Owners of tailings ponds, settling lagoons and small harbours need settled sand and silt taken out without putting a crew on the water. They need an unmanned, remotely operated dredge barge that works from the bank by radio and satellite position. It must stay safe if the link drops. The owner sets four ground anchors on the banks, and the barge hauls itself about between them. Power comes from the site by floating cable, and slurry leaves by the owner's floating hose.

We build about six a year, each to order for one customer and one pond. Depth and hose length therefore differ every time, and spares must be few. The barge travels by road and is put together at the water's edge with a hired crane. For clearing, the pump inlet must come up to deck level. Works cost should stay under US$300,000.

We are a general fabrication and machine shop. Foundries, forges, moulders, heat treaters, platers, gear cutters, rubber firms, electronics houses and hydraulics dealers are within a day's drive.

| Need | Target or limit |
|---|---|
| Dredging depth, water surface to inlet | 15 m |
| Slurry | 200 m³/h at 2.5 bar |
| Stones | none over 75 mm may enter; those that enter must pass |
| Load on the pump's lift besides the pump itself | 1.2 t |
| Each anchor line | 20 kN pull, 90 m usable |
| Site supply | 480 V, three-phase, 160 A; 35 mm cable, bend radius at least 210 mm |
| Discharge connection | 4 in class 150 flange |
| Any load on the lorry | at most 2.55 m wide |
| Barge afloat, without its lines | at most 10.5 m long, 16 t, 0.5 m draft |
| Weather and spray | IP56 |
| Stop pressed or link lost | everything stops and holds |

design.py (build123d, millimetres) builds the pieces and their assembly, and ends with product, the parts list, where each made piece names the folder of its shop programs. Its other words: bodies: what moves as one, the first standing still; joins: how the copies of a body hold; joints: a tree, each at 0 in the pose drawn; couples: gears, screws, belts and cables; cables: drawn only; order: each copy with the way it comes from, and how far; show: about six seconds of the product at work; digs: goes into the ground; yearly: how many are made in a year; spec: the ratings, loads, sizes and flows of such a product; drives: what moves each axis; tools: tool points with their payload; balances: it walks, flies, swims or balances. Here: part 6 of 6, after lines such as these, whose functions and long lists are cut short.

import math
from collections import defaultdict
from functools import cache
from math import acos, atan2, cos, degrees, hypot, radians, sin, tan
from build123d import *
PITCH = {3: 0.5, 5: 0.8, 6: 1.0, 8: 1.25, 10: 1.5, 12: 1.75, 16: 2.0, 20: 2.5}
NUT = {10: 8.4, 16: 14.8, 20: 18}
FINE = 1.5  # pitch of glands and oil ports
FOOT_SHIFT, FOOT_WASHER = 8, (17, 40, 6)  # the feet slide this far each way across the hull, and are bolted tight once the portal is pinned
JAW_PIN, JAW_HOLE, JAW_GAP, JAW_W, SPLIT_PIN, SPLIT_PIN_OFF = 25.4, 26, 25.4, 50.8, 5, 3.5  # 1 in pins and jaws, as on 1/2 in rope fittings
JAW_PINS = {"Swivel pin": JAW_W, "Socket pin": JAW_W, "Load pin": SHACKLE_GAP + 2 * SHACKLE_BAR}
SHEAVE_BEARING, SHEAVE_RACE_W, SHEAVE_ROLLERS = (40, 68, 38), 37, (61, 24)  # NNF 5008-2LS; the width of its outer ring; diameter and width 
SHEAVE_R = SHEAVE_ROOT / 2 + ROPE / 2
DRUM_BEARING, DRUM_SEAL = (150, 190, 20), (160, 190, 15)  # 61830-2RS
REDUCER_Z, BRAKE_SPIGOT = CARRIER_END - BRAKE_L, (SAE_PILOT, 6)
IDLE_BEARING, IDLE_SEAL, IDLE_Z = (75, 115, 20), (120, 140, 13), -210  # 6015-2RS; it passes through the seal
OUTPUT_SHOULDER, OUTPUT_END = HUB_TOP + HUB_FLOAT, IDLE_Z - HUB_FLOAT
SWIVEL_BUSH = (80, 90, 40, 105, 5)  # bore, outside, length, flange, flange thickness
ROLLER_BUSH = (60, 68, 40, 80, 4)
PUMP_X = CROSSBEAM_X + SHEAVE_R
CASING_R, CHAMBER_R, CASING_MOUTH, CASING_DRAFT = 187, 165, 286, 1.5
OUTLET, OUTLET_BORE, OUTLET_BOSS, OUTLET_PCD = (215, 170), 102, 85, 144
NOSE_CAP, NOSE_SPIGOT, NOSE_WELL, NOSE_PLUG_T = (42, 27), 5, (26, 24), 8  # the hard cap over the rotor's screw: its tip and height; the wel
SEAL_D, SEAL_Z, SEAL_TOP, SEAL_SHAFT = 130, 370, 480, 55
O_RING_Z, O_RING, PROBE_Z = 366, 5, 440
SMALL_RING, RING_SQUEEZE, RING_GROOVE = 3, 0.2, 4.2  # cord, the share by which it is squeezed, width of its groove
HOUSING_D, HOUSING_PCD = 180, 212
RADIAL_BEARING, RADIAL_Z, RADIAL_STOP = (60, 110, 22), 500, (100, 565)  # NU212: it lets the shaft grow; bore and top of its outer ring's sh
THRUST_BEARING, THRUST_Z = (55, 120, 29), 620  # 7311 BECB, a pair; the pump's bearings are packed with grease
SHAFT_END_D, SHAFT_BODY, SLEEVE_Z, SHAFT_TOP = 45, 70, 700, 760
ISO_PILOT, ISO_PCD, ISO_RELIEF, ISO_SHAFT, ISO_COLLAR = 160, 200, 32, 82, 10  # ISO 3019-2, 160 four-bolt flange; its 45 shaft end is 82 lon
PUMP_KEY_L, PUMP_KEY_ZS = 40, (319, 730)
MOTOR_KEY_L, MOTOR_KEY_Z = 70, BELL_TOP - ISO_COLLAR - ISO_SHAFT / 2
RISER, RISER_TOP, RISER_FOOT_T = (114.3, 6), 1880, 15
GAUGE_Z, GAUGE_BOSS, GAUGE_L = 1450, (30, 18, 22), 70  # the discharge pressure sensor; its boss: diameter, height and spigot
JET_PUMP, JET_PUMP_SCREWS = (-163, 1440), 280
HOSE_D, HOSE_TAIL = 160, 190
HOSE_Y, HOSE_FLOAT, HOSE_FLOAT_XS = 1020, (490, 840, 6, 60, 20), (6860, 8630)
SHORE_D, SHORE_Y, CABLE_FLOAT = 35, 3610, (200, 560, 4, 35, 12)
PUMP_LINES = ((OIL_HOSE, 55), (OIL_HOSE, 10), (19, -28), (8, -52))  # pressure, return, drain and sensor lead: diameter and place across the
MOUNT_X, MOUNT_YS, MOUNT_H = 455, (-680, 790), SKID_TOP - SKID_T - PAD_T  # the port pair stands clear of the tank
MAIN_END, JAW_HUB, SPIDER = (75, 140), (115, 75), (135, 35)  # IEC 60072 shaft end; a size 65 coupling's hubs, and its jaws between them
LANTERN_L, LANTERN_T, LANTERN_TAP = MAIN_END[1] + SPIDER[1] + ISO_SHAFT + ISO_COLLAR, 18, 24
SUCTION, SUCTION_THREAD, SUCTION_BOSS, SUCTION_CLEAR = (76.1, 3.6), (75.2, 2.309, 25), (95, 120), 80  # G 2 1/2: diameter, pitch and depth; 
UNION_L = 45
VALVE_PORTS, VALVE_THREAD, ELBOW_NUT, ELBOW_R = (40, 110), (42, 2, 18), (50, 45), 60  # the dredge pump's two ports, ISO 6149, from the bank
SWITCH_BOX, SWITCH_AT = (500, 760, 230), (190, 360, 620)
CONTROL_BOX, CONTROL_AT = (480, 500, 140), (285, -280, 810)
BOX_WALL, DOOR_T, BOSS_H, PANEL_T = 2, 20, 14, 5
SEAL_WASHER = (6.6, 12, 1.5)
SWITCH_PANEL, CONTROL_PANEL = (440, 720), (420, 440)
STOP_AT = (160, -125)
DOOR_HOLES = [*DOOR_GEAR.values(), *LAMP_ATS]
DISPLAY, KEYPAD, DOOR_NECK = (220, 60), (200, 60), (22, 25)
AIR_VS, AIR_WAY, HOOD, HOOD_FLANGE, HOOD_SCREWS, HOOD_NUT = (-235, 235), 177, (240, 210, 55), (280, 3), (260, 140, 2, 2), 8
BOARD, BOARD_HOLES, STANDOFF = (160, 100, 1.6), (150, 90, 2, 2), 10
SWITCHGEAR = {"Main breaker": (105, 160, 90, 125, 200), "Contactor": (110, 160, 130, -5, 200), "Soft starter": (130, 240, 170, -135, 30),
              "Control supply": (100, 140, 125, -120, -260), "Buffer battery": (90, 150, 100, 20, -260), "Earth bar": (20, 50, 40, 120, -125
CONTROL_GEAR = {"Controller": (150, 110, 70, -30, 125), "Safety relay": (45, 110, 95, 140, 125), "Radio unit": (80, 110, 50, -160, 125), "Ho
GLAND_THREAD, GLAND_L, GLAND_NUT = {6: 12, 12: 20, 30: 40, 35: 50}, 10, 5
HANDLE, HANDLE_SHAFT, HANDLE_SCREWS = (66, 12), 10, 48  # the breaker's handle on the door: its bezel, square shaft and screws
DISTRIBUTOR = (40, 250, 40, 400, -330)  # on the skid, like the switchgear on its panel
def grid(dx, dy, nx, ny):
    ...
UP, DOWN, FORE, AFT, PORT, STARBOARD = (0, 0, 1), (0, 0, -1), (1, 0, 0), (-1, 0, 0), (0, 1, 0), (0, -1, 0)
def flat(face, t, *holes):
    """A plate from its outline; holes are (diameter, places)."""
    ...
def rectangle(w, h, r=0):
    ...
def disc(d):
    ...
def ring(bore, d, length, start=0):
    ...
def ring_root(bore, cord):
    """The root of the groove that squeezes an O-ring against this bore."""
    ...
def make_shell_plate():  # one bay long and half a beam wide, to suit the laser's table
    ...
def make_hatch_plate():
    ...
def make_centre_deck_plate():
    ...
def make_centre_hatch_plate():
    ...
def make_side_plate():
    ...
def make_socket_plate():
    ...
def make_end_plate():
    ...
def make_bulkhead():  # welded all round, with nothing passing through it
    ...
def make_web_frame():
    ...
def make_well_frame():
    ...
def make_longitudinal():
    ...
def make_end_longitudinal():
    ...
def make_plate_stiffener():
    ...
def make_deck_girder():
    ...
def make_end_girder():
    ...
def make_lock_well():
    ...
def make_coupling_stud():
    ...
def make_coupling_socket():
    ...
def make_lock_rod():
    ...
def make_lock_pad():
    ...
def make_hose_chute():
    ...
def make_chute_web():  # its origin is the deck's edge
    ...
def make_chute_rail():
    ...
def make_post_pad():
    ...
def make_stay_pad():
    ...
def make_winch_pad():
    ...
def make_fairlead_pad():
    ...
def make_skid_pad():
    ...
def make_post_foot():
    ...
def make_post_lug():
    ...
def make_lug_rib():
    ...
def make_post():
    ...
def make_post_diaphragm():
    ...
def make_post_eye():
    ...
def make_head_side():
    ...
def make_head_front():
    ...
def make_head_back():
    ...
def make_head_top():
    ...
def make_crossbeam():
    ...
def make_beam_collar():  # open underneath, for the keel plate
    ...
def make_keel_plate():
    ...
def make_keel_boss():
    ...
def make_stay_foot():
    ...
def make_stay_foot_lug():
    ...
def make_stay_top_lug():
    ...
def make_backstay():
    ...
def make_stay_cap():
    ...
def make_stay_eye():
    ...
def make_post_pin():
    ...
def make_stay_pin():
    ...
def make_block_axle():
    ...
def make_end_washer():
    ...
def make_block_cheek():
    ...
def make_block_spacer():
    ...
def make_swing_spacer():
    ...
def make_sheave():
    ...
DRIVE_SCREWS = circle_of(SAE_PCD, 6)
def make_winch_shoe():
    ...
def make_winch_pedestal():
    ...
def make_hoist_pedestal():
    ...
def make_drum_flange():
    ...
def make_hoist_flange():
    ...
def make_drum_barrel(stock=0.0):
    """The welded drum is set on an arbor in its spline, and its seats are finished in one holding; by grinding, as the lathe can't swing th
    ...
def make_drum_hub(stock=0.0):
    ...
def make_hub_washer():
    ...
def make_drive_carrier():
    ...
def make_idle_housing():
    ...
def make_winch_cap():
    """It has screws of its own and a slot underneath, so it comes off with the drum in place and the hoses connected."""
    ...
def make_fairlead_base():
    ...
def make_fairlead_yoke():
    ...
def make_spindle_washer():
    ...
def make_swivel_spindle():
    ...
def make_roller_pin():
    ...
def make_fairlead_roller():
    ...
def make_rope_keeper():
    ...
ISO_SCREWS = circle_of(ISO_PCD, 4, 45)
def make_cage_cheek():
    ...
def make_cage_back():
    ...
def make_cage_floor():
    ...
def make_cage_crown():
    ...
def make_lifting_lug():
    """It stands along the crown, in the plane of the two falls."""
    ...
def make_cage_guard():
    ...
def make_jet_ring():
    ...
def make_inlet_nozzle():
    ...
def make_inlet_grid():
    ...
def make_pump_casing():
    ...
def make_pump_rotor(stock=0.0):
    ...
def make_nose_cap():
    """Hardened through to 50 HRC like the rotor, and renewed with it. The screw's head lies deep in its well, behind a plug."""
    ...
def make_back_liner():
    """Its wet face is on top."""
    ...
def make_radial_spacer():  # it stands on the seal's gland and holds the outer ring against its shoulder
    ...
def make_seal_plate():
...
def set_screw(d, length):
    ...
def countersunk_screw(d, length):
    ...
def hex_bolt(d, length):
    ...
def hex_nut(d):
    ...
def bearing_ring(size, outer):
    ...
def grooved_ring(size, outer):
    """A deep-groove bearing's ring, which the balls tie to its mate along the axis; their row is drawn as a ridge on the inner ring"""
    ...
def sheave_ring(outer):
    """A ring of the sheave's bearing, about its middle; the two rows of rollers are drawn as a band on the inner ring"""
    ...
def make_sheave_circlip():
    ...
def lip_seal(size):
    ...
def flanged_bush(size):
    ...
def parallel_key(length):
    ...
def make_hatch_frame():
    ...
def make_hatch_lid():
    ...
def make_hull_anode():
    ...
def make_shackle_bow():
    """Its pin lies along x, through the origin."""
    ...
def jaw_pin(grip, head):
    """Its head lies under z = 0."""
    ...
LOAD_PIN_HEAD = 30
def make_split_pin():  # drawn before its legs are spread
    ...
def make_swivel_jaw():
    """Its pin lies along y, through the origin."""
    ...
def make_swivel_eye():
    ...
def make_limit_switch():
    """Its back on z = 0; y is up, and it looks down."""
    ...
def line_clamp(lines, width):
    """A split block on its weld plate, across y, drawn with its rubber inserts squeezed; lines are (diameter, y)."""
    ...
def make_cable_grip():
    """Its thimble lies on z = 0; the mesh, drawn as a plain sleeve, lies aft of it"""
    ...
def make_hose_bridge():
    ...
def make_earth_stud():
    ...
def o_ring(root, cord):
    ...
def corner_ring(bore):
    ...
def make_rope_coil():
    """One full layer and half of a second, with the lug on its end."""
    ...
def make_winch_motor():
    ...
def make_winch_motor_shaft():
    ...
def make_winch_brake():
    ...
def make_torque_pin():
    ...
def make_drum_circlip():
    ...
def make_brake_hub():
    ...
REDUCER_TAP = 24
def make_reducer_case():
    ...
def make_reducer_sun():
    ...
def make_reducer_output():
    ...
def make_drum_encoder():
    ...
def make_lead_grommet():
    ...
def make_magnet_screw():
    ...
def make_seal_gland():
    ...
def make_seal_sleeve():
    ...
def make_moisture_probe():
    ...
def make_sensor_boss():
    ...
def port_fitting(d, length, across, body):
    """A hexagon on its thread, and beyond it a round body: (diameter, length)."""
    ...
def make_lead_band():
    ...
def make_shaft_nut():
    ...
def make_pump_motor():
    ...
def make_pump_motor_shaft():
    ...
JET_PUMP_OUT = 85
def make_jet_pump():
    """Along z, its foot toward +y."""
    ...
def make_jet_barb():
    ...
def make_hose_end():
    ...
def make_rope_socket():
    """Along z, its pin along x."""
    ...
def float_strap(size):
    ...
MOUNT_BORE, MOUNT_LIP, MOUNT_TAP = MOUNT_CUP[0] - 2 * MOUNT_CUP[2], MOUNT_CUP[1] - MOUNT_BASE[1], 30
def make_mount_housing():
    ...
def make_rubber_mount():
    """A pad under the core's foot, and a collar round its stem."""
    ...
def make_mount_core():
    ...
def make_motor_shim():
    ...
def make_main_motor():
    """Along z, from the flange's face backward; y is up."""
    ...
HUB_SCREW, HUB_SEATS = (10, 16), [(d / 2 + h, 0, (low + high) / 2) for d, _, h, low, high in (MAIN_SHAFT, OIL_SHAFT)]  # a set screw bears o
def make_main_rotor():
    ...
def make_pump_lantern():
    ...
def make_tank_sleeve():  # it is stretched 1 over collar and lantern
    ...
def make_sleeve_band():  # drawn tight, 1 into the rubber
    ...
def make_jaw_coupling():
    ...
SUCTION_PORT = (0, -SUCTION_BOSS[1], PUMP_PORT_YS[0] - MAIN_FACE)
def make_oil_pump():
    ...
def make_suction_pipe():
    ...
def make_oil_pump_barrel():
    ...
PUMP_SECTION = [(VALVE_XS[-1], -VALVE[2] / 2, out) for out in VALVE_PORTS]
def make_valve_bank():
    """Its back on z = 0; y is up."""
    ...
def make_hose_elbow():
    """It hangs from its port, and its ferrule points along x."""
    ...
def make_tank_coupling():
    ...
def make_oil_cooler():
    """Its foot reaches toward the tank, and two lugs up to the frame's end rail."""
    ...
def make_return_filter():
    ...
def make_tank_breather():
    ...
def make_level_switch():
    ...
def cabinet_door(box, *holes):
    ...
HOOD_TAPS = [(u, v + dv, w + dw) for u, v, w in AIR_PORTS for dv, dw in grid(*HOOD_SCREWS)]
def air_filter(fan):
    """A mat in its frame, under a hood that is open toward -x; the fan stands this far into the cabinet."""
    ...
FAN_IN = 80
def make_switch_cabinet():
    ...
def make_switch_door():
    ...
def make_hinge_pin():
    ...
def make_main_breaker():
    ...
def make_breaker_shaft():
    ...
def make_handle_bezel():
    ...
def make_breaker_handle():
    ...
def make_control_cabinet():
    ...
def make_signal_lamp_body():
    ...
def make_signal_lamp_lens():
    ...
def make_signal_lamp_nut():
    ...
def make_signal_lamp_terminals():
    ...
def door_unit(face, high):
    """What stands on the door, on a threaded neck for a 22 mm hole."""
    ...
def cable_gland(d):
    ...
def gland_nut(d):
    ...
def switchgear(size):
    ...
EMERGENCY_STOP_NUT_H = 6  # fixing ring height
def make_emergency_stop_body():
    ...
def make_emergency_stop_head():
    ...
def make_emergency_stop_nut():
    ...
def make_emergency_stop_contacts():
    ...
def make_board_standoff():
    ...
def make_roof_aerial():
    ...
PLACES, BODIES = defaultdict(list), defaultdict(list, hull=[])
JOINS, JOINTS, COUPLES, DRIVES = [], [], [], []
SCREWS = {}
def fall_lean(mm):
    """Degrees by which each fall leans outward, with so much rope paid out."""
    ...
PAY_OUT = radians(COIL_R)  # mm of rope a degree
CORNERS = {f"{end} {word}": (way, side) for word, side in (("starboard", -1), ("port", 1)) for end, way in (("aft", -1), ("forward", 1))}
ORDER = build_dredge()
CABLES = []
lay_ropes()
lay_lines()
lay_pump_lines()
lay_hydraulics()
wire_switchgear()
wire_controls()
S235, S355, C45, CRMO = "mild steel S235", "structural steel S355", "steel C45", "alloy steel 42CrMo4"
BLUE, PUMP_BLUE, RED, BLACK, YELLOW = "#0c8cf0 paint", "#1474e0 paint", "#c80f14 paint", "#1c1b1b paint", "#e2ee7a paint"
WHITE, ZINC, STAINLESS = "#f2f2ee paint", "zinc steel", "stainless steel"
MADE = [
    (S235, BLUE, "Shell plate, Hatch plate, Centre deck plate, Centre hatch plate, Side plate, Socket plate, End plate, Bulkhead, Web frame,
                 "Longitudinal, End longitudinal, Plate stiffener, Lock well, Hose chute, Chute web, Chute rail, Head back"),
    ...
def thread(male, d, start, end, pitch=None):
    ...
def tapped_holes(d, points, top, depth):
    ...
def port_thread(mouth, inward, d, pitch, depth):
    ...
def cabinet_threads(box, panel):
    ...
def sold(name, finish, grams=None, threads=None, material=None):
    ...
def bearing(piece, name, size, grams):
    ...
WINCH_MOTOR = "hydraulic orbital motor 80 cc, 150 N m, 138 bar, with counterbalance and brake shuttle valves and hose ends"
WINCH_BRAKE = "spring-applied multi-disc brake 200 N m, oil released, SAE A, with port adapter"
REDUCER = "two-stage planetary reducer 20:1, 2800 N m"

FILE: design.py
ENCODER = "contactless multiturn magnetic encoder, CANopen, 24 V, IP69K"
PUMP_MOTOR = "hydraulic piston motor 107 cc, 270 N m at 170 bar, 350 bar at most, 1800 rpm, ISO 3019-2 flange 160 and shaft 45 x 82, with speed sensor and hose ends"
SHAFT_SEAL = "double mechanical cartridge seal 55 mm, silicon carbide faces"
MAIN_MOTOR = "IEC 280M B35 induction motor 90 kW, 480 N m, 480 V, 1780 rpm, IP56, with winding sensors"
OIL_PUMP = "load-sensing hydraulic piston pump 140 cc, cut-off 230 bar, power limited to 90 kW"
STOP = "emergency stop button 22 mm, 40 mm head, twist release, 2 NC"
LAMP = "signal lamp 22 mm, LED, 24 V AC/DC, red, screw terminals"
SWIVEL = "forged jaw-and-eye swivel, 5 t working load, with thrust bearing, pin and split pin"
SHACKLE = "load-measuring anchor shackle 7/8 in, 6.5 t working load, 24 V, CANopen"
ROPE_SOCKET = "open swage socket for 12.7 mm rope, 25.4 mm jaw, with its pin and split pin"
ENCLOSURE = "steel enclosure 500x760x250, IP66"
ISOLATOR = "door-coupled rotary handle for a 160 A breaker, padlockable, with door interlock, IP66"
HATCH = "flush watertight deck hatch 450 mm, weld-in frame, centre bolt, test plug"
MOUNT = "captive marine anti-vibration mount, 5 kN, with bump, side and rebound stops, M16 core"
STANDARDS = {"Cap screw": "ISO4762", "Thread lock cap screw": "ISO4762", "Countersunk screw": "ISO10642", "Set screw": "ISO4026"}
NECK_THREAD = [thread(True, DOOR_NECK[0], (0, 0, 0), (0, 0, -DOOR_NECK[1]), FINE)]
BOUGHT = {
    "Hatch frame": sold(HATCH, BLUE, 6500, material=S235), "Hatch lid": sold(HATCH, BLUE, 6000, material=S235),
    "Hull anode": sold("weld-on aluminium hull anode 2.5 kg, steel strap", "zinc", 3000, material=S235),
    "Rope coil": sold("wire rope 12.7 mm, 6x36 galvanised, steel core, with swaged end lug", "#f0f0f0 paint", 19000),
    "Shackle bow": sold(SHACKLE, "#dcdcec paint", 1250), "Load pin": sold(SHACKLE, STAINLESS, 600), "Load pin cotter": sold(SHACKLE, STAINLESS, 7),
    "Swivel jaw": sold(SWIVEL, "#dcdcec paint", 1300), "Swivel eye": sold(SWIVEL, "#dcdcec paint", 750),
    "Swivel pin": sold(SWIVEL, ZINC, 300), "Swivel pin cotter": sold(SWIVEL, STAINLESS, 7),
    "Limit switch": sold("ultrasonic safety limit sensor 24 V, 2.5 m, two safe outputs on a lead of their own, with bus sockets for two more sensors, IP67", BLUE, 400),
    "Foot washer": sold("heavy washer DIN7349 17x40x6", STAINLESS, 48),
    "Hose clamp": sold("four-line block clamp with rubber inserts, 35, 35, 19 and 8 mm, on a steel weld plate", BLUE, 1100, material=S235),
    "Cable clamp": sold("block clamp with rubber insert for 35 mm cable, on a steel weld plate", BLUE, 400, material=S235),
    "Cable grip": sold("stainless mesh support grip for 30 to 40 mm cable, offset thimble eye, 15 kN breaking load", STAINLESS, 450),
    "Hose elbow": sold("swept 90 degree end for 1 in spiral hose, 420 bar, with swivel nut and M42x2 stud", ZINC, 1500, [thread(True, VALVE_THREAD[0], (0, 0, 0), (0, 0, VALVE_THREAD[2]), VALVE_THREAD[1])]),
    "Hose bridge": sold("weld-on hose strap 204 x 30", BLUE, 360, material=S235),
    "Earth stud": sold("weld-on earth stud M8 with washer and nut", ZINC, 30, material=S235),
    "Tank coupling": sold("weld-in bulkhead coupling, two ways, 315 bar", BLACK, 1100, material=S235),
    "Winch motor": sold(WINCH_MOTOR, BLACK, 5200), "Winch motor shaft": sold(WINCH_MOTOR, "steel", 1100),
    "Winch brake": sold(WINCH_BRAKE, BLACK, 8500), "Brake hub": sold(WINCH_BRAKE, "steel", 1400),
    "Reducer case": sold(REDUCER, "grey paint", 11500, tapped_holes(12, DRIVE_SCREWS, REDUCER_Z, REDUCER_TAP)), "Reducer sun": sold(REDUCER, "steel", 800),
    "Reducer output": sold(REDUCER, "steel", 9000, [thread(False, 16, (0, 0, OUTPUT_END), (0, 0, OUTPUT_END + 32))]),
    "Lead grommet": sold("rubber grommet, 36 mm hole, 8 mm lead", "black rubber", material="rubber NBR"),
    "Drum encoder": sold(ENCODER, "aluminium", 350), "Magnet screw": sold("encoder magnet screw M16x30", STAINLESS, 90, [thread(True, 16, (0, 0, 0), (0, 0, -30))]),

    **bearing("Drum bearing", "ball bearing 61830-2RS C3", DRUM_BEARING, 1200), **bearing("Idle bearing", "ball bearing 6015-2RS C3", IDLE_BEARING, 650),
    **bearing("Sheave bearing", "sealed, zinc-coated full-complement cylindrical roller bearing for sheaves NNF 5008-2LS C3", SHEAVE_BEARING, 550),
    "Sheave circlip": sold("stainless shaft circlip DIN 471 68 x 2.5", STAINLESS, 22, material="stainless spring steel 301"),
    **bearing("Radial bearing", "cylindrical roller bearing NU212 C3", RADIAL_BEARING, 820),
    **bearing("Thrust bearing", "angular contact ball bearing 7311", THRUST_BEARING, 1400),
    "Drum seal": sold("rotary shaft seal 160x190x15, NBR", "black rubber", 190, material="rubber NBR"), "Idle seal": sold("rotary shaft seal 120x140x13, NBR", "black rubber", 90, material="rubber NBR"),
    "Drum circlip": sold("bore circlip DIN 472 190 x 4, groove 196 x 4.15", "blackened spring steel", 170, material="spring steel"),
    "Torque pin": sold("slotted spring pin ISO 8752 12 x 100, heavy duty, 104.1 kN", "oiled spring steel", 55, material="spring steel"),
    "Swivel bush": sold("flanged bronze bush 80x90x40, graphite plugs", "bronze", material="phosphor bronze"),
    "Roller bush": sold("flanged bronze bush 60x68x40, graphite plugs", "bronze", material="phosphor bronze"),
    "Pump key": sold("parallel key DIN6885 A 14x9x40", "steel", material=C45),
    "Motor key": sold("parallel key DIN6885 A 14x9x70", "steel", material=C45),
    "Nose plug": sold("solid rubber plug for a 26 mm counterbore, 8 thick", "black rubber", material="rubber NR"),
    "Shaft nut": sold("self-locking shaft nut M55x2", "steel", 210, [thread(False, 55, (0, 0, 0), (0, 0, 14), 2)]),
    "Pump motor": sold(PUMP_MOTOR, PUMP_BLUE, 38000), "Pump motor shaft": sold(PUMP_MOTOR, "steel", 14000),
    "Seal gland": sold(SHAFT_SEAL, STAINLESS, 4500), "Seal sleeve": sold(SHAFT_SEAL, STAINLESS, 1800),
    **{f"{piece} ring": sold(f"O-ring {size}, NBR", "black rubber", material="rubber NBR")
       for piece, size in (("Casing", "278x5"), ("Gland", "125x3"), ("Housing", "175x3"), ("Plate", "130x2.5"), ("Motor", "160x2.5"))},
    "Moisture probe": sold("seal chamber moisture probe M16, 24 V", STAINLESS, 120, [thread(True, 16, (0, 0, 0), (0, 0, -16))]),
    "Sensor boss": sold("weld-in sensor boss M16", "#2e2c2c paint", 80, tapped_holes(16, [(0, 0)], GAUGE_BOSS[1], GAUGE_BOSS[1] + RISER[1]), S235),
    "Discharge sensor": sold("flush-diaphragm pressure transmitter 6 bar, M16, with seal, 24 V, CANopen, IP68", STAINLESS, 200, [thread(True, 16, (0, 0, 0), (0, 0, -22))]),
    "Lead band": sold("stainless cable tie 12 x 680", STAINLESS, 30, material="stainless steel 316"),
    "Jet pump": sold("hydraulic submersible water pump 100 L/min, 6 bar, with strainer", PUMP_BLUE, 12000,
                     [thread(False, 12, (0, JET_PUMP_OUT, z), (0, JET_PUMP_OUT - 20, z)) for z in (-JET_PUMP_SCREWS / 2, JET_PUMP_SCREWS / 2)]),
    "Jet barb": sold("hose barb M20, 22 mm", STAINLESS, 130, [thread(True, 20, (0, 0, 0), (0, 0, -14))]),
    "Hose end": sold("swaged hose end, 4 in class 150 flange", "#5a86b8 paint", 14000),
    "Rope socket": sold(ROPE_SOCKET, ZINC, 650), "Socket pin": sold(ROPE_SOCKET, ZINC, 300), "Socket pin cotter": sold(ROPE_SOCKET, STAINLESS, 7),
    "Mount housing": sold(MOUNT, BLACK, 1800), "Rubber mount": sold(MOUNT, "black rubber", 480, material="rubber CR"),
    "Mount core": sold(MOUNT, BLACK, 1280, tapped_holes(16, [(0, 0)], MOUNT_H, MOUNT_TAP)),
    "Motor shim": sold("pack of slotted stainless machine shims 100 x 100, M20", STAINLESS, material="stainless steel 304"),
    "Tank sleeve": sold("fabric-reinforced NBR coupling sleeve for 270 mm tube, 110 long, 1 bar", "black rubber", material="rubber NBR"),
    "Sleeve band": sold("stainless T-bolt hose clamp 275 to 287 mm, 20 wide", STAINLESS, material="stainless steel 304"),
    "Suction pipe": sold("suction pipe G 2 1/2 with bell mouth", "steel", None, [thread(True, SUCTION_THREAD[0], (0, 0, 0), (0, 0, SUCTION_THREAD[2] - 5), SUCTION_THREAD[1])], S235),
    "Main motor": sold(MAIN_MOTOR, "#0a6cd8 paint", 440000), "Main rotor": sold(MAIN_MOTOR, "steel", 160000),
    "Pump lantern": sold("oil-tight aluminium bell housing FF500 to ISO 160, 267 long", BLACK, 19000, tapped_holes(16, ISO_SCREWS, LANTERN_L, LANTERN_TAP)),
    "Jaw coupling": sold("jaw coupling size 65, keyed bores 75 and 45 mm, 940 N m", "steel", 10500, [thread(False, HUB_SCREW[0], (JAW_HUB[0] / 2, 0, z), (x + 1, 0, z)) for x, _, z in HUB_SEATS]),
    "Oil pump": sold(OIL_PUMP, BLACK, 48000, [port_thread(SUCTION_PORT, PORT, *SUCTION_THREAD)]), "Oil pump barrel": sold(OIL_PUMP, "steel", 17000),
    "Valve bank": sold("seven-section proportional hydraulic valve, 24 V 0.75 A coils, relief 250 bar, with pressure sensor", BLACK, 42000,
                       [port_thread(port, PORT, *VALVE_THREAD[:2], VALVE_THREAD[2] + 4) for port in PUMP_SECTION]),
    "Oil cooler": sold("air-blast oil cooler 36 kW with bypass and guarded 480 V 1.1 kW fan", BLACK, 62000),
    "Return filter": sold("tank-top return filter 400 L/min, 10 micron, with drop tube and anti-siphon hole", BLACK, 5000),
    "Level switch": sold("oil level and temperature switch M20x1.5, 24 V, CANopen, with two NC contacts", STAINLESS, 250, [thread(True, 20, (0, 0, 0), (0, 0, -10), FINE)]),
    "Drain union": sold("straight non-return hose union M20x1.5, opens toward its stud at 0.2 bar, with seal", ZINC, 90, [thread(True, 20, (0, 0, 0), (0, 0, -12), FINE)]),
    "Drain plug": sold("oil drain plug M20x1.5 with seal and non-return valve, for a drain hose", "brass", 90, [thread(True, 20, (0, 0, 0), (0, 0, -12), FINE)]),
    "Tank breather": sold("filler breather M20 with level stick", "black plastic", 200, [thread(True, 20, (0, 0, 0), (0, 0, -10))]),
    "Switch cabinet": sold(ENCLOSURE, WHITE, 18000, cabinet_threads(SWITCH_BOX, SWITCH_PANEL) + [port_thread(tap, AFT, 5, PITCH[5], HOOD_NUT) for tap in HOOD_TAPS], S235),
    "Filter fan": sold("cabinet filter fan 24 V 24 W, 120 m3/h with its outlet filter, under a gasketed hose-proof hood, IP56", WHITE, 2400),
    "Outlet filter": sold("cabinet outlet filter under a gasketed hose-proof hood, IP56", WHITE, 1600),
    "Hinge pin": sold(ENCLOSURE, STAINLESS, 15),
    "Switch door": sold("gasketed enclosure door 500x760", WHITE, 5500, material=S235),
    "Handle bezel": sold(ISOLATOR, "grey plastic", 60, [thread(False, 5, (x, 0, 0), (x, 0, HANDLE[1] - 2)) for x, _ in grid(HANDLE_SCREWS, 0, 2, 1)]),
    "Breaker handle": sold(ISOLATOR, "dark grey plastic", 70), "Breaker shaft": sold(ISOLATOR, ZINC, 130),
    "Control cabinet": sold("steel enclosure 480x500x160, IP66", WHITE, 8500, cabinet_threads(CONTROL_BOX, CONTROL_PANEL)),
    "Control door": sold("gasketed enclosure door 480x500", WHITE, 3500),
    **{f"Gland M{m}": sold(f"brass cable gland M{m}x1.5 with O-ring, for {d} mm cable, IP68", "nickel", round(m * m / 10), [thread(True, m, (0, 0, 0), (0, 0, -GLAND_L), FINE)]) for d, m in GLAND_THREAD.items()},
    **{f"Gland nut M{m}": sold(f"brass gland locknut M{m}x1.5", "nickel", m / 2, [thread(False, m, (0, 0, 0), (0, 0, GLAND_NUT), FINE)]) for m in GLAND_THREAD.values()},
    "Main breaker": sold("circuit breaker 480 V, 160 A, three-pole, with earth-fault trip and earth monitor", "grey plastic", 2400),
    "Contactor": sold("contactor 480 V 150 A, three-pole, 24 V coil, mirror contact", "grey plastic", 2500),
    "Soft starter": sold("soft starter 480 V 90 kW with bypass and overload relay", "dark grey plastic", 5500),
    "Fan starter": sold("motor starter 480 V 2.5 A with 24 V coil, and a fused outlet for the control supply", "grey plastic", 600),
    "Control supply": sold("power supply 480 V to 24 V 20 A, fused", "aluminium", 1500),
    "Buffer battery": sold("DC buffer module 24 V 3.2 Ah lead battery, with charger and fuse", "dark grey plastic", 3600),
    "Earth bar": sold("brass earth bar, six ways, 35 mm2", "brass", 200),
    "Sensor distributor": sold("CAN distributor box 24 V, ten M12 sockets, IP67", "dark grey plastic", 450),
    "Sealing washer": sold("bonded sealing washer M6", STAINLESS, 1),
    "Controller": sold("programmable controller 24 V, two CAN ports, with inclinometer", "dark grey plastic", 700),
    "Safety relay": sold("safety relay 24 V 8 A, three two-channel inputs, monitored reset", "yellow plastic", 350),
    "Hoist limit relay": sold("two-channel safety relay 24 V, two contact paths of 3 A, automatic reset", "yellow plastic", 200),
    "Status display": sold("text display 24 V, CANopen, for a 22 mm hole, IP66", "dark grey plastic", 300, NECK_THREAD),
    "Door keypad": sold("keypad 24 V, CANopen, for a 22 mm hole, IP67", "dark grey plastic", 250, NECK_THREAD),
    "Signal lamp body": sold(LAMP, "black plastic", 11.3, [thread(True, 22, (0, 0, 0), (0, 0, -27.3), FINE)], "pa6"), "Signal lamp lens": sold(LAMP, "red plastic", 3.6, None, "pc"),
    "Signal lamp nut": sold(LAMP, "black plastic", 2, [thread(False, 22, (0, 0, -2), (0, 0, -7), FINE)], "pa6"), "Signal lamp terminals": sold(LAMP, ZINC, 2.4, None, ZINC),
    "Panel nut": sold("fixing ring M22x1.5", "grey plastic", 4, [thread(False, DOOR_NECK[0], (0, 0, -BOX_WALL), (0, 0, -BOX_WALL - EMERGENCY_STOP_NUT_H), FINE)], "pa6"),
    "Radio unit": sold("radio modem and GNSS receiver 24 V, with safe stop output", "aluminium", 450),
    "Roof aerial": sold("combined GNSS and radio puck aerial, M16 stud", "#10c0f5 plastic", 250, [thread(True, 16, (0, 0, 0), (0, 0, -22))]),
    "Emergency stop body": sold(STOP, "black plastic", 14, [thread(True, 22, (0, 0, -13), (0, 0, -0.5), 1.5)], "pa6"), "Emergency stop head": sold(STOP, "red plastic", 14, None, "pa6"),
    "Emergency stop nut": sold(STOP, "grey plastic", 4, [thread(False, 22, (0, 0, -8.122), (0, 0, -2.024), 1.5)], "pa6"), "Emergency stop contacts": sold(STOP, "grey plastic", 28, None, "pa6"),
    "Hose float strap": sold("polyester webbing strap 50 mm with buckle", "black fabric", 350, material="fabric"),
    "Cable float strap": sold("polyester webbing strap 25 mm with buckle", "black fabric", 70, material="fabric"),
    "Board standoff": sold("male-female hexagon standoff M3 x 10 + 6", "brass", None, [thread(True, 3, (0, 0, 0), (0, 0, -6)), *tapped_holes(3, [(0, 0)], STANDOFF, 7)], "brass C360"),
    **{f"Nut M{d}": sold(f"ISO4032 M{d}", STAINLESS) for d in NUT},
    # A4-80, and zinc-flaked 12.9 through the reducers. Every screw is set in locking compound, not only those named for it
    **{piece: sold(f"{STANDARDS.get(kind, 'ISO4017')} M{d}x{length}", ZINC if length >= 100 else STAINLESS) for piece, (kind, d, length) in SCREWS.items()},
}
PIECES = {piece: {"folder": piece.lower().replace(" ", "_"), "material": material, "finish": finish} for material, finish, names in MADE for piece in names.split(", ")} | BOUGHT
PIECES["Pump shaft"]["threads"] = [thread(True, 55, (0, 0, THREAD_FROM), (0, 0, SLEEVE_Z), 2)]


def copies(shape, piece):
    return [place * shape for place in PLACES[piece]]


def warp(aft, forward):
    """Drum turns that pay out the aft and the forward lines by so many degrees."""
    return {f"{name} drum": aft if way < 0 else forward for name, (way, side) in CORNERS.items()}


def lift(mm):
    sheaves, sockets = -degrees(mm / SHEAVE_R), fall_lean(mm) - fall_lean(0)
    return {"starboard hoist drum": mm / PAY_OUT, "port hoist drum": mm / PAY_OUT, "starboard sheave": sheaves, "port sheave": sheaves, "starboard socket": sockets, "port socket": sockets}


if __name__ == "__main__":
    assembly = Compound(children=[
        *copies(make_shell_plate(), "Shell plate"),  # Shell plate
        *copies(make_end_longitudinal(), "End longitudinal"),  # End longitudinal
        *copies(make_well_frame(), "Well frame"),  # Well frame
        *copies(make_web_frame(), "Web frame"),  # Web frame
        *copies(make_plate_stiffener(), "Plate stiffener"),  # Plate stiffener
        *copies(make_lock_well(), "Lock well"),  # Lock well
        *copies(make_socket_plate(), "Socket plate"),  # Socket plate
        *copies(make_end_plate(), "End plate"),  # End plate
        *copies(make_end_girder(), "End girder"),  # End girder
        *copies(make_centre_hatch_plate(), "Centre hatch plate"),  # Centre hatch plate
        *copies(make_centre_deck_plate(), "Centre deck plate"),  # Centre deck plate
        *copies(make_coupling_socket(), "Coupling socket"),  # Coupling socket
        *copies(make_coupling_stud(), "Coupling stud"),  # Coupling stud
        *copies(make_hatch_frame(), "Hatch frame"),  # Hatch frame
        *copies(make_hatch_lid(), "Hatch lid"),  # Hatch lid
        *copies(make_hull_anode(), "Hull anode"),  # Hull anode
        *copies(make_winch_pad(), "Winch pad"),  # Winch pad
        *copies(make_skid_pad(), "Skid pad"),  # Skid pad
        *copies(make_earth_stud(), "Earth stud"),  # Earth stud
        *copies(line_clamp(PUMP_LINES, 170), "Hose clamp"),  # Hose clamp
        *copies(line_clamp([(SHORE_D, 0)], 70), "Cable clamp"),  # Cable clamp
        *copies(make_lock_pad(), "Lock pad"),  # Lock pad
        *copies(make_hose_bridge(), "Hose bridge"),  # Hose bridge
        *copies(make_hose_chute(), "Hose chute"),  # Hose chute
        *copies(make_chute_web(), "Chute web"),  # Chute web
        *copies(make_chute_rail(), "Chute rail"),  # Chute rail
        *copies(make_cable_grip(), "Cable grip"),  # Cable grip
        *copies(make_longitudinal(), "Longitudinal"),  # Longitudinal
        *copies(make_bulkhead(), "Bulkhead"),  # Bulkhead
        *copies(make_side_plate(), "Side plate"),  # Side plate
        *copies(make_deck_girder(), "Deck girder"),  # Deck girder
        *copies(make_hatch_plate(), "Hatch plate"),  # Hatch plate
        *copies(make_post_pad(), "Post pad"),  # Post pad
        *copies(make_stay_pad(), "Stay pad"),  # Stay pad
        *copies(make_fairlead_pad(), "Fairlead pad"),  # Fairlead pad
        *copies(make_lock_rod(), "Lock rod"),  # Lock rod
        *copies(make_post_foot(), "Post foot"),  # Post foot
        *copies(make_post_lug(), "Post lug"),  # Post lug
        *copies(make_lug_rib(), "Lug rib"),  # Lug rib
        *copies(ring(*FOOT_WASHER), "Foot washer"),  # Foot washer
        *copies(make_stay_foot(), "Stay foot"),  # Stay foot
        *copies(make_stay_foot_lug(), "Stay foot lug"),  # Stay foot lug
        *copies(make_crossbeam(), "Crossbeam"),  # Crossbeam
        *copies(make_beam_collar(), "Beam collar"),  # Beam collar
        *copies(make_keel_plate(), "Keel plate"),  # Keel plate
        *copies(make_keel_boss(), "Keel boss"),  # Keel boss
        *copies(make_post(), "Post"),  # Post
        *copies(make_post_diaphragm(), "Post diaphragm"),  # Post diaphragm
        *copies(make_post_eye(), "Post eye"),  # Post eye
        *copies(make_stay_top_lug(), "Stay top lug"),  # Stay top lug
        *copies(make_head_side(), "Head side"),  # Head side
        *copies(make_head_front(), "Head front"),  # Head front
        *copies(make_head_back(), "Head back"),  # Head back
        *copies(make_head_top(), "Head top"),  # Head top
        *copies(make_post_pin(), "Post pin"),  # Post pin
        *copies(make_end_washer(), "End washer"),  # End washer
        *copies(make_backstay(), "Backstay"),  # Backstay
        *copies(make_stay_cap(), "Stay cap"),  # Stay cap
        *copies(make_stay_eye(), "Stay eye"),  # Stay eye
        *copies(make_stay_pin(), "Stay pin"),  # Stay pin
        *copies(make_limit_switch(), "Limit switch"),  # Limit switch
        *copies(make_shackle_bow(), "Shackle bow"),  # Shackle bow
        *copies(jaw_pin(JAW_PINS["Load pin"], LOAD_PIN_HEAD), "Load pin"),  # Load pin
        *copies(make_split_pin(), "Load pin cotter"),  # Load pin cotter
        *copies(make_swivel_jaw(), "Swivel jaw"),  # Swivel jaw
        *copies(make_swivel_eye(), "Swivel eye"),  # Swivel eye
        *copies(jaw_pin(JAW_W, 6), "Swivel pin"),  # Swivel pin
        *copies(make_split_pin(), "Swivel pin cotter"),  # Swivel pin cotter
        *copies(make_block_axle(), "Block axle"),  # Block axle
        *copies(make_sheave(), "Sheave"),  # Sheave
        *copies(sheave_ring(False), "Sheave bearing inner"),  # Sheave bearing inner
        *copies(sheave_ring(True), "Sheave bearing outer"),  # Sheave bearing outer
        *copies(make_sheave_circlip(), "Sheave circlip"),  # Sheave circlip
        *copies(make_block_cheek(), "Block cheek"),  # Block cheek
        *copies(make_block_spacer(), "Block spacer"),  # Block spacer
        *copies(make_swing_spacer(), "Swing spacer"),  # Swing spacer
        *copies(make_winch_shoe(), "Winch shoe"),  # Winch shoe
        *copies(make_winch_pedestal(), "Winch pedestal"),  # Winch pedestal
        *copies(make_drive_carrier(), "Drive carrier"),  # Drive carrier
        *copies(lip_seal(DRUM_SEAL), "Drum seal"),  # Drum seal
        *copies(make_drum_circlip(), "Drum circlip"),  # Drum circlip
        *copies(make_torque_pin(), "Torque pin"),  # Torque pin
        *copies(grooved_ring(DRUM_BEARING, False), "Drum bearing inner"),  # Drum bearing inner
        *copies(grooved_ring(DRUM_BEARING, True), "Drum bearing outer"),  # Drum bearing outer
        *copies(make_winch_brake(), "Winch brake"),  # Winch brake
        *copies(make_brake_hub(), "Brake hub"),  # Brake hub
        *copies(make_reducer_case(), "Reducer case"),  # Reducer case
        *copies(make_reducer_sun(), "Reducer sun"),  # Reducer sun
        *copies(make_reducer_output(), "Reducer output"),  # Reducer output
        *copies(make_winch_motor(), "Winch motor"),  # Winch motor
        *copies(make_winch_motor_shaft(), "Winch motor shaft"),  # Winch motor shaft
        *copies(make_winch_cap(), "Winch cap"),  # Winch cap
        *copies(make_drum_barrel(), "Drum barrel"),  # Drum barrel
        *copies(make_drum_hub(), "Drum hub"),  # Drum hub
        *copies(make_drum_flange(), "Drum flange"),  # Drum flange
        *copies(make_rope_coil(), "Rope coil"),  # Rope coil
        *copies(lip_seal(IDLE_SEAL), "Idle seal"),  # Idle seal
        *copies(grooved_ring(IDLE_BEARING, False), "Idle bearing inner"),  # Idle bearing inner
        *copies(grooved_ring(IDLE_BEARING, True), "Idle bearing outer"),  # Idle bearing outer
        *copies(make_hub_washer(), "Hub washer"),  # Hub washer
        *copies(make_magnet_screw(), "Magnet screw"),  # Magnet screw
        *copies(make_idle_housing(), "Idle housing"),  # Idle housing
        *copies(make_drum_encoder(), "Drum encoder"),  # Drum encoder
        *copies(make_lead_grommet(), "Lead grommet"),  # Lead grommet
        *copies(make_fairlead_base(), "Fairlead base"),  # Fairlead base
        *copies(flanged_bush(SWIVEL_BUSH), "Swivel bush"),  # Swivel bush
        *copies(make_fairlead_yoke(), "Fairlead yoke"),  # Fairlead yoke
        *copies(make_swivel_spindle(), "Swivel spindle"),  # Swivel spindle
        *copies(make_roller_pin(), "Roller pin"),  # Roller pin
        *copies(make_fairlead_roller(), "Fairlead roller"),  # Fairlead roller
        *copies(flanged_bush(ROLLER_BUSH), "Roller bush"),  # Roller bush
        *copies(make_rope_keeper(), "Rope keeper"),  # Rope keeper
        *copies(make_spindle_washer(), "Spindle washer"),  # Spindle washer
        *copies(make_hoist_pedestal(), "Hoist pedestal"),  # Hoist pedestal
        *copies(make_hoist_flange(), "Hoist flange"),  # Hoist flange
        *copies(make_skid_tray(), "Skid tray"),  # Skid tray
        *copies(make_skid_beam(), "Skid beam"),  # Skid beam
        *copies(make_motor_bed(), "Motor bed"),  # Motor bed
        *copies(make_cabinet_plinth(), "Cabinet plinth"),  # Cabinet plinth
        *copies(make_tank_wall(), "Tank wall"),  # Tank wall
        *copies(make_tank_coupling(), "Tank coupling"),  # Tank coupling
        *copies(make_tank_shell(), "Tank shell"),  # Tank shell
        *copies(make_tank_baffle(), "Tank baffle"),  # Tank baffle
        *copies(make_tank_rim(), "Tank rim"),  # Tank rim
        *copies(make_corner_upright(), "Corner upright"),  # Corner upright
        *copies(make_middle_upright(), "Middle upright"),  # Middle upright
        *copies(make_side_rail(), "Side rail"),  # Side rail
        *copies(make_end_rail(), "End rail"),  # End rail
        *copies(make_upright_cap(), "Upright cap"),  # Upright cap
        *copies(make_lifting_eye(), "Lifting eye"),  # Lifting eye
        *copies(make_valve_bank(), "Valve bank"),  # Valve bank
        *copies(make_hose_elbow(), "Hose elbow"),  # Hose elbow
        *copies(make_tank_collar(), "Tank collar"),  # Tank collar
        *copies(make_tank_sleeve(), "Tank sleeve"),  # Tank sleeve
        *copies(make_sleeve_band(), "Sleeve band"),  # Sleeve band
        *copies(make_motor_shim(), "Motor shim"),  # Motor shim
        *copies(make_main_motor(), "Main motor"),  # Main motor
        *copies(make_main_rotor(), "Main rotor"),  # Main rotor
        *copies(make_jaw_coupling(), "Jaw coupling"),  # Jaw coupling
        *copies(make_pump_lantern(), "Pump lantern"),  # Pump lantern
        *copies(make_oil_pump(), "Oil pump"),  # Oil pump
        *copies(make_oil_pump_barrel(), "Oil pump barrel"),  # Oil pump barrel
        *copies(make_suction_pipe(), "Suction pipe"),  # Suction pipe
        *copies(hex_nut(20), "Nut M20"),  # Nut M20
        *copies(make_tank_gasket(), "Tank gasket"),  # Tank gasket
        *copies(make_tank_lid(), "Tank lid"),  # Tank lid
        *copies(make_return_filter(), "Return filter"),  # Return filter
        *copies(make_tank_breather(), "Tank breather"),  # Tank breather
        *copies(make_level_switch(), "Level switch"),  # Level switch
        *copies(port_fitting(20, 12, 27, (22, UNION_L)), "Drain union"),  # Drain union
        *copies(port_fitting(20, 12, 27, (20, 25)), "Drain plug"),  # Drain plug
        *copies(make_oil_cooler(), "Oil cooler"),  # Oil cooler
        *copies(hex_nut(10), "Nut M10"),  # Nut M10
        *copies(switchgear(DISTRIBUTOR), "Sensor distributor"),  # Sensor distributor
        *copies(make_switch_cabinet(), "Switch cabinet"),  # Switch cabinet
        *copies(air_filter(FAN_IN), "Filter fan"),  # Filter fan
        *copies(air_filter(0), "Outlet filter"),  # Outlet filter
        *copies(cable_gland(35), "Gland M50"),  # Gland M50
        *copies(cable_gland(30), "Gland M40"),  # Gland M40
        *copies(cable_gland(12), "Gland M20"),  # Gland M20
        *copies(cable_gland(6), "Gland M12"),  # Gland M12
        *copies(gland_nut(35), "Gland nut M50"),  # Gland nut M50
        *copies(gland_nut(30), "Gland nut M40"),  # Gland nut M40
        *copies(gland_nut(12), "Gland nut M20"),  # Gland nut M20
        *copies(gland_nut(6), "Gland nut M12"),  # Gland nut M12
        *copies(make_switchgear_panel(), "Switchgear panel"),  # Switchgear panel
        *copies(make_main_breaker(), "Main breaker"),  # Main breaker
        *copies(switchgear(SWITCHGEAR["Contactor"]), "Contactor"),  # Contactor
        *copies(switchgear(SWITCHGEAR["Soft starter"]), "Soft starter"),  # Soft starter
        *copies(switchgear(SWITCHGEAR["Control supply"]), "Control supply"),  # Control supply
        *copies(switchgear(SWITCHGEAR["Buffer battery"]), "Buffer battery"),  # Buffer battery
        *copies(switchgear(SWITCHGEAR["Earth bar"]), "Earth bar"),  # Earth bar
        *copies(switchgear(SWITCHGEAR["Fan starter"]), "Fan starter"),  # Fan starter
        *copies(ring(*SEAL_WASHER), "Sealing washer"),  # Sealing washer
        *copies(make_switch_door(), "Switch door"),  # Switch door
        *copies(make_hinge_pin(), "Hinge pin"),  # Hinge pin
        *copies(make_breaker_shaft(), "Breaker shaft"),  # Breaker shaft
        *copies(make_handle_bezel(), "Handle bezel"),  # Handle bezel
        *copies(make_breaker_handle(), "Breaker handle"),  # Breaker handle
        *copies(make_control_cabinet(), "Control cabinet"),  # Control cabinet
        *copies(make_control_panel(), "Control panel"),  # Control panel
        *copies(switchgear(CONTROL_GEAR["Controller"]), "Controller"),  # Controller
        *copies(switchgear(CONTROL_GEAR["Safety relay"]), "Safety relay"),  # Safety relay
        *copies(switchgear(CONTROL_GEAR["Hoist limit relay"]), "Hoist limit relay"),  # Hoist limit relay
        *copies(switchgear(CONTROL_GEAR["Radio unit"]), "Radio unit"),  # Radio unit
        *copies(make_board_standoff(), "Board standoff"),  # Board standoff
        *copies(make_valve_driver_board(), "Valve driver board"),  # Valve driver board
        *copies(cabinet_door(CONTROL_BOX, STOP_AT, *DOOR_HOLES), "Control door"),  # Control door
        *copies(door_unit(rectangle(*DISPLAY, 6), 14), "Status display"),  # Status display
        *copies(door_unit(rectangle(*KEYPAD, 6), 12), "Door keypad"),  # Door keypad
        *copies(make_signal_lamp_body(), "Signal lamp body"),  # Signal lamp body
        *copies(make_signal_lamp_lens(), "Signal lamp lens"),  # Signal lamp lens
        *copies(make_signal_lamp_nut(), "Signal lamp nut"),  # Signal lamp nut
        *copies(make_signal_lamp_terminals(), "Signal lamp terminals"),  # Signal lamp terminals
        *copies(make_emergency_stop_nut(), "Panel nut"),  # Panel nut
        *copies(make_emergency_stop_body(), "Emergency stop body"),  # Emergency stop body
        *copies(make_emergency_stop_head(), "Emergency stop head"),  # Emergency stop head
        *copies(make_emergency_stop_nut(), "Emergency stop nut"),  # Emergency stop nut
        *copies(make_emergency_stop_contacts(), "Emergency stop contacts"),  # Emergency stop contacts
        *copies(make_unit_roof(), "Unit roof"),  # Unit roof
        *copies(make_roof_aerial(), "Roof aerial"),  # Roof aerial
        *copies(hex_nut(16), "Nut M16"),  # Nut M16
        *copies(make_mount_housing(), "Mount housing"),  # Mount housing
        *copies(make_rubber_mount(), "Rubber mount"),  # Rubber mount
        *copies(make_mount_core(), "Mount core"),  # Mount core
        *copies(make_cage_floor(), "Cage floor"),  # Cage floor
        *copies(make_jet_ring(), "Jet ring"),  # Jet ring
        *copies(make_cage_back(), "Cage back"),  # Cage back
        *copies(make_cage_crown(), "Cage crown"),  # Cage crown
        *copies(make_lifting_lug(), "Lifting lug"),  # Lifting lug
        *copies(make_cage_cheek(), "Cage cheek"),  # Cage cheek
        *copies(make_pump_shaft(), "Pump shaft"),  # Pump shaft
        *copies(bearing_ring(RADIAL_BEARING, False), "Radial bearing inner"),  # Radial bearing inner
        *copies(bearing_ring(RADIAL_BEARING, True), "Radial bearing outer"),  # Radial bearing outer
        *copies(bearing_ring(THRUST_BEARING, False), "Thrust bearing inner"),  # Thrust bearing inner
        *copies(bearing_ring(THRUST_BEARING, True), "Thrust bearing outer"),  # Thrust bearing outer
        *copies(make_shaft_nut(), "Shaft nut"),  # Shaft nut
        *copies(parallel_key(PUMP_KEY_L), "Pump key"),  # Pump key
        *copies(parallel_key(MOTOR_KEY_L), "Motor key"),  # Motor key
        *copies(make_bearing_housing(), "Bearing housing"),  # Bearing housing
        *copies(make_radial_spacer(), "Radial spacer"),  # Radial spacer
        *copies(corner_ring(SEAL_D), "Plate ring"),  # Plate ring
        *copies(make_seal_gland(), "Seal gland"),  # Seal gland
        *copies(make_seal_sleeve(), "Seal sleeve"),  # Seal sleeve
        *copies(o_ring(ring_root(SEAL_D, SMALL_RING), SMALL_RING), "Gland ring"),  # Gland ring
        *copies(make_seal_plate(), "Seal plate"),  # Seal plate
        *copies(make_back_liner(), "Back liner"),  # Back liner
        *copies(make_coupling_sleeve(), "Coupling sleeve"),  # Coupling sleeve

        *copies(o_ring(ring_root(HOUSING_D, SMALL_RING), SMALL_RING), "Housing ring"),  # Housing ring
        *copies(make_motor_bell(), "Motor bell"),  # Motor bell
        *copies(corner_ring(ISO_PILOT), "Motor ring"),  # Motor ring
        *copies(make_pump_motor(), "Pump motor"),  # Pump motor
        *copies(make_pump_motor_shaft(), "Pump motor shaft"),  # Pump motor shaft
        *copies(make_moisture_probe(), "Moisture probe"),  # Moisture probe
        *copies(make_lead_band(), "Lead band"),  # Lead band
        *copies(o_ring(ring_root(CASING_MOUTH, O_RING), O_RING), "Casing ring"),  # Casing ring
        *copies(make_pump_rotor(), "Pump rotor"),  # Pump rotor
        *copies(make_nose_cap(), "Nose cap"),  # Nose cap
        *copies(flat(disc(NOSE_WELL[0] + 1), NOSE_PLUG_T), "Nose plug"),  # Nose plug
        *copies(make_pump_casing(), "Pump casing"),  # Pump casing
        *copies(make_riser_gasket(), "Riser gasket"),  # Riser gasket
        *copies(make_riser_pipe(), "Riser pipe"),  # Riser pipe
        *copies(make_riser_foot(), "Riser foot"),  # Riser foot
        *copies(make_discharge_flange(), "Discharge flange"),  # Discharge flange
        *copies(make_riser_clip(), "Riser clip"),  # Riser clip
        *copies(make_inlet_nozzle(), "Inlet nozzle"),  # Inlet nozzle
        *copies(make_inlet_grid(), "Inlet grid"),  # Inlet grid
        *copies(make_sensor_boss(), "Sensor boss"),  # Sensor boss
        *copies(port_fitting(16, 22, 22, (22, GAUGE_L)), "Discharge sensor"),  # Discharge sensor
        *copies(make_jet_barb(), "Jet barb"),  # Jet barb
        *copies(make_jet_pump(), "Jet pump"),  # Jet pump
        *copies(make_discharge_gasket(), "Discharge gasket"),  # Discharge gasket
        *copies(make_hose_end(), "Hose end"),  # Hose end
        *copies(make_cage_guard(), "Cage guard"),  # Cage guard
        *copies(make_rope_socket(), "Rope socket"),  # Rope socket
        *copies(jaw_pin(JAW_W, 6), "Socket pin"),  # Socket pin
        *copies(make_split_pin(), "Socket pin cotter"),  # Socket pin cotter
        *copies(make_hose_float_shell(), "Hose float shell"),  # Hose float shell
        *copies(float_strap(HOSE_FLOAT), "Hose float strap"),  # Hose float strap
        *copies(make_cable_float_shell(), "Cable float shell"),  # Cable float shell
        *copies(float_strap(CABLE_FLOAT), "Cable float strap"),  # Cable float strap
        *copies(hex_bolt(16, 30), "Thread lock bolt M16x30"),  # Thread lock bolt M16x30
        *copies(hex_bolt(16, 20), "Thread lock bolt M16x20"),  # Thread lock bolt M16x20
        *copies(hex_bolt(16, 35), "Thread lock bolt M16x35"),  # Thread lock bolt M16x35
        *copies(cap_screw(12, 35), "Cap screw M12x35"),  # Cap screw M12x35
        *copies(cap_screw(12, 100), "Cap screw M12x100"),  # Cap screw M12x100
        *copies(cap_screw(12, 120), "Cap screw M12x120"),  # Cap screw M12x120
        *copies(cap_screw(6, 20), "Cap screw M6x20"),  # Cap screw M6x20
        *copies(cap_screw(8, 12), "Cap screw M8x12"),  # Cap screw M8x12
        *copies(cap_screw(6, 16), "Cap screw M6x16"),  # Cap screw M6x16
        *copies(cap_screw(16, 35), "Cap screw M16x35"),  # Cap screw M16x35
        *copies(hex_bolt(10, 25), "Thread lock bolt M10x25"),  # Thread lock bolt M10x25
        *copies(set_screw(*HUB_SCREW), "Set screw M10x16"),  # Set screw M10x16
        *copies(hex_bolt(16, 65), "Hex bolt M16x65"),  # Hex bolt M16x65
        *copies(hex_bolt(16, 45), "Hex bolt M16x45"),  # Hex bolt M16x45
        *copies(hex_bolt(20, 70), "Thread lock bolt M20x70"),  # Thread lock bolt M20x70
        *copies(hex_bolt(12, 20), "Thread lock bolt M12x20"),  # Thread lock bolt M12x20
        *copies(cap_screw(16, 30), "Thread lock cap screw M16x30"),  # Thread lock cap screw M16x30
        *copies(cap_screw(8, 20), "Cap screw M8x20"),  # Cap screw M8x20
        *copies(cap_screw(5, 10), "Cap screw M5x10"),  # Cap screw M5x10
        *copies(cap_screw(6, 12), "Cap screw M6x12"),  # Cap screw M6x12
        *copies(cap_screw(6, 10), "Cap screw M6x10"),  # Cap screw M6x10
        *copies(cap_screw(3, 6), "Cap screw M3x6"),  # Cap screw M3x6
        *copies(cap_screw(10, 70), "Cap screw M10x70"),  # Cap screw M10x70
        *copies(cap_screw(10, 35), "Cap screw M10x35"),  # Cap screw M10x35
        *copies(cap_screw(12, 45), "Cap screw M12x45"),  # Cap screw M12x45
        *copies(hex_bolt(12, 25), "Hex bolt M12x25"),  # Hex bolt M12x25
        *copies(cap_screw(16, 50), "Cap screw M16x50"),  # Cap screw M16x50
        *copies(hex_bolt(8, 20), "Thread lock bolt M8x20"),  # Thread lock bolt M8x20
        *copies(countersunk_screw(8, 20), "Countersunk screw M8x20"),  # Countersunk screw M8x20
    ])

product = {
    "name": "Autonomous remote-operated dredge barge with A-frame deployed pump",
    "yearly": 6,
    "pieces": PIECES,
    "bodies": dict(BODIES),
    "joins": JOINS,
    "joints": JOINTS,
    "couples": COUPLES,
    "drives": DRIVES,
    "tools": [{"on": "Inlet nozzle-1", "at": [PUMP_X, 0, 0], "payload_kg": 1200}],  # the filled hose, the lines and the suck of the mud, on top of the pump's own weight
    # 480 V, three phases, 160 A: shore cable > Main breaker, worked and locked by the Breaker handle > Contactor-1 > Contactor-2 > Soft starter > Main motor (131 A).
    # Main breaker > Fan starter > fan cable > the Oil cooler's fan (2.1 A), and > Control supply.
    # Earth: the shore cable's fourth core > Earth bar > the fourth cores of the motor and fan cables, and a stud each on cabinet, door, skid and hull.
    # 24 V, 20 A: Control supply with Buffer battery > Filter fan (1 A), and > control cable > Safety relay, Hoist limit relay, Controller, Radio unit; the same cable brings back the contactors' and starters' commands.
    # 24 V, 6 A, behind the Safety relay: both Valve driver boards > valve cable > fourteen coils of the Valve bank, each regulated to 0.75 A at most, seven at a time.
    # Oil, 230 bar at most, 245 L/min: Oil pump > Valve bank > two hoses to each Winch motor and to the Pump motor, whose port block feeds the Jet pump; back by Oil cooler and Return filter.
    # Dredging takes 209 L/min at 202 bar (228 at peak torque), which leaves 36 L/min: one winch at full speed, or all four at a quarter. The Pump motor's case drains by the Drain union.
    # The Drain union's non-return valve and the hole in the Return filter's bowl keep the oil in the tank when a hose overboard is torn or taken off.
    # The six winch sections are limited to 138 bar; the load-sensing line strokes the pump back when no section is open.
    # Each Winch brake is released by its motor's shuttle valve through a pilot line, and sets when the valve closes or the oil pressure falls.
    # 24 V and CAN by Sensor distributor and sensor cable to the Controller: each Drum encoder, each Load pin (slack rope, overload, unequal falls), the Level switch, and, by the pump's lead,
    # its speed sensor, Moisture probe and Discharge sensor. The oil's pressure comes by the valve cable; the Roof aerial goes to the Radio unit.
    # The Controller drives the Status display, the Door keypad and the three Signal lamps (stopped, hoist limit, oil) on one lead.
    # Stops, each on a two-channel lead of its own to the Safety relay, past the Controller: the emergency stop, the Radio unit's stop output (the remote's button, or loss of the link)
    # and the Level switch's contacts (10 L lost, or 75 C). The relay drops both contactors and the coils' supply; it is reset from the remote or the keypad.
    # Upper limit: Limit switch > its own lead > Hoist limit relay, which opens only the two coils that raise the pump. Lowering and warping go on, and it resets itself once the cage is lowered.
    "cables": CABLES,
    "order": ORDER,
    "balances": True,
    "digs": ["Inlet nozzle-1", "Inlet grid-1"],
    "show": [
        {"move": lift(-6500), "seconds": 2},
        {"move": warp(180, -180) | {"power shaft": 360, "forward starboard fairlead swivel": 20, "forward port fairlead swivel": -20}, "seconds": 1.5},
        {"move": lift(0) | {"power shaft": 720, "pump rotor": 360}, "seconds": 2},
        {"move": warp(0, 0) | {"power shaft": 1080, "pump rotor": 1080, "forward starboard fairlead swivel": 0, "forward port fairlead swivel": 0}, "seconds": 1.5, "steady": True},
    ],
    "spec": {"grams": 12000000,
             "volts": 480, "watts": 97000, "ip": 56, "use": "outdoor, wet",
             "flows": [{"of": "water", "bar": 2.5, "in": [PUMP_X, 0, 40], "out": [PUMP_X + OUTLET[0], OUTLET[1], RISER_TOP + HOSE_TAIL / 2], "bore": 75}],
             "loads": [{"on": f"Sheave-{k}", "newtons": 22000, "way": [-0.36, 0, -0.93]} for k in (1, 2)]  # 12 kN on each fall
             + [{"on": "Fairlead roller-3", "newtons": 20000, "way": [-0.5, -0.85, 0]}, {"joint": "starboard hoist drum", "newton_metres": 2400}, {"joint": "pump rotor", "newton_metres": 270}]},
}
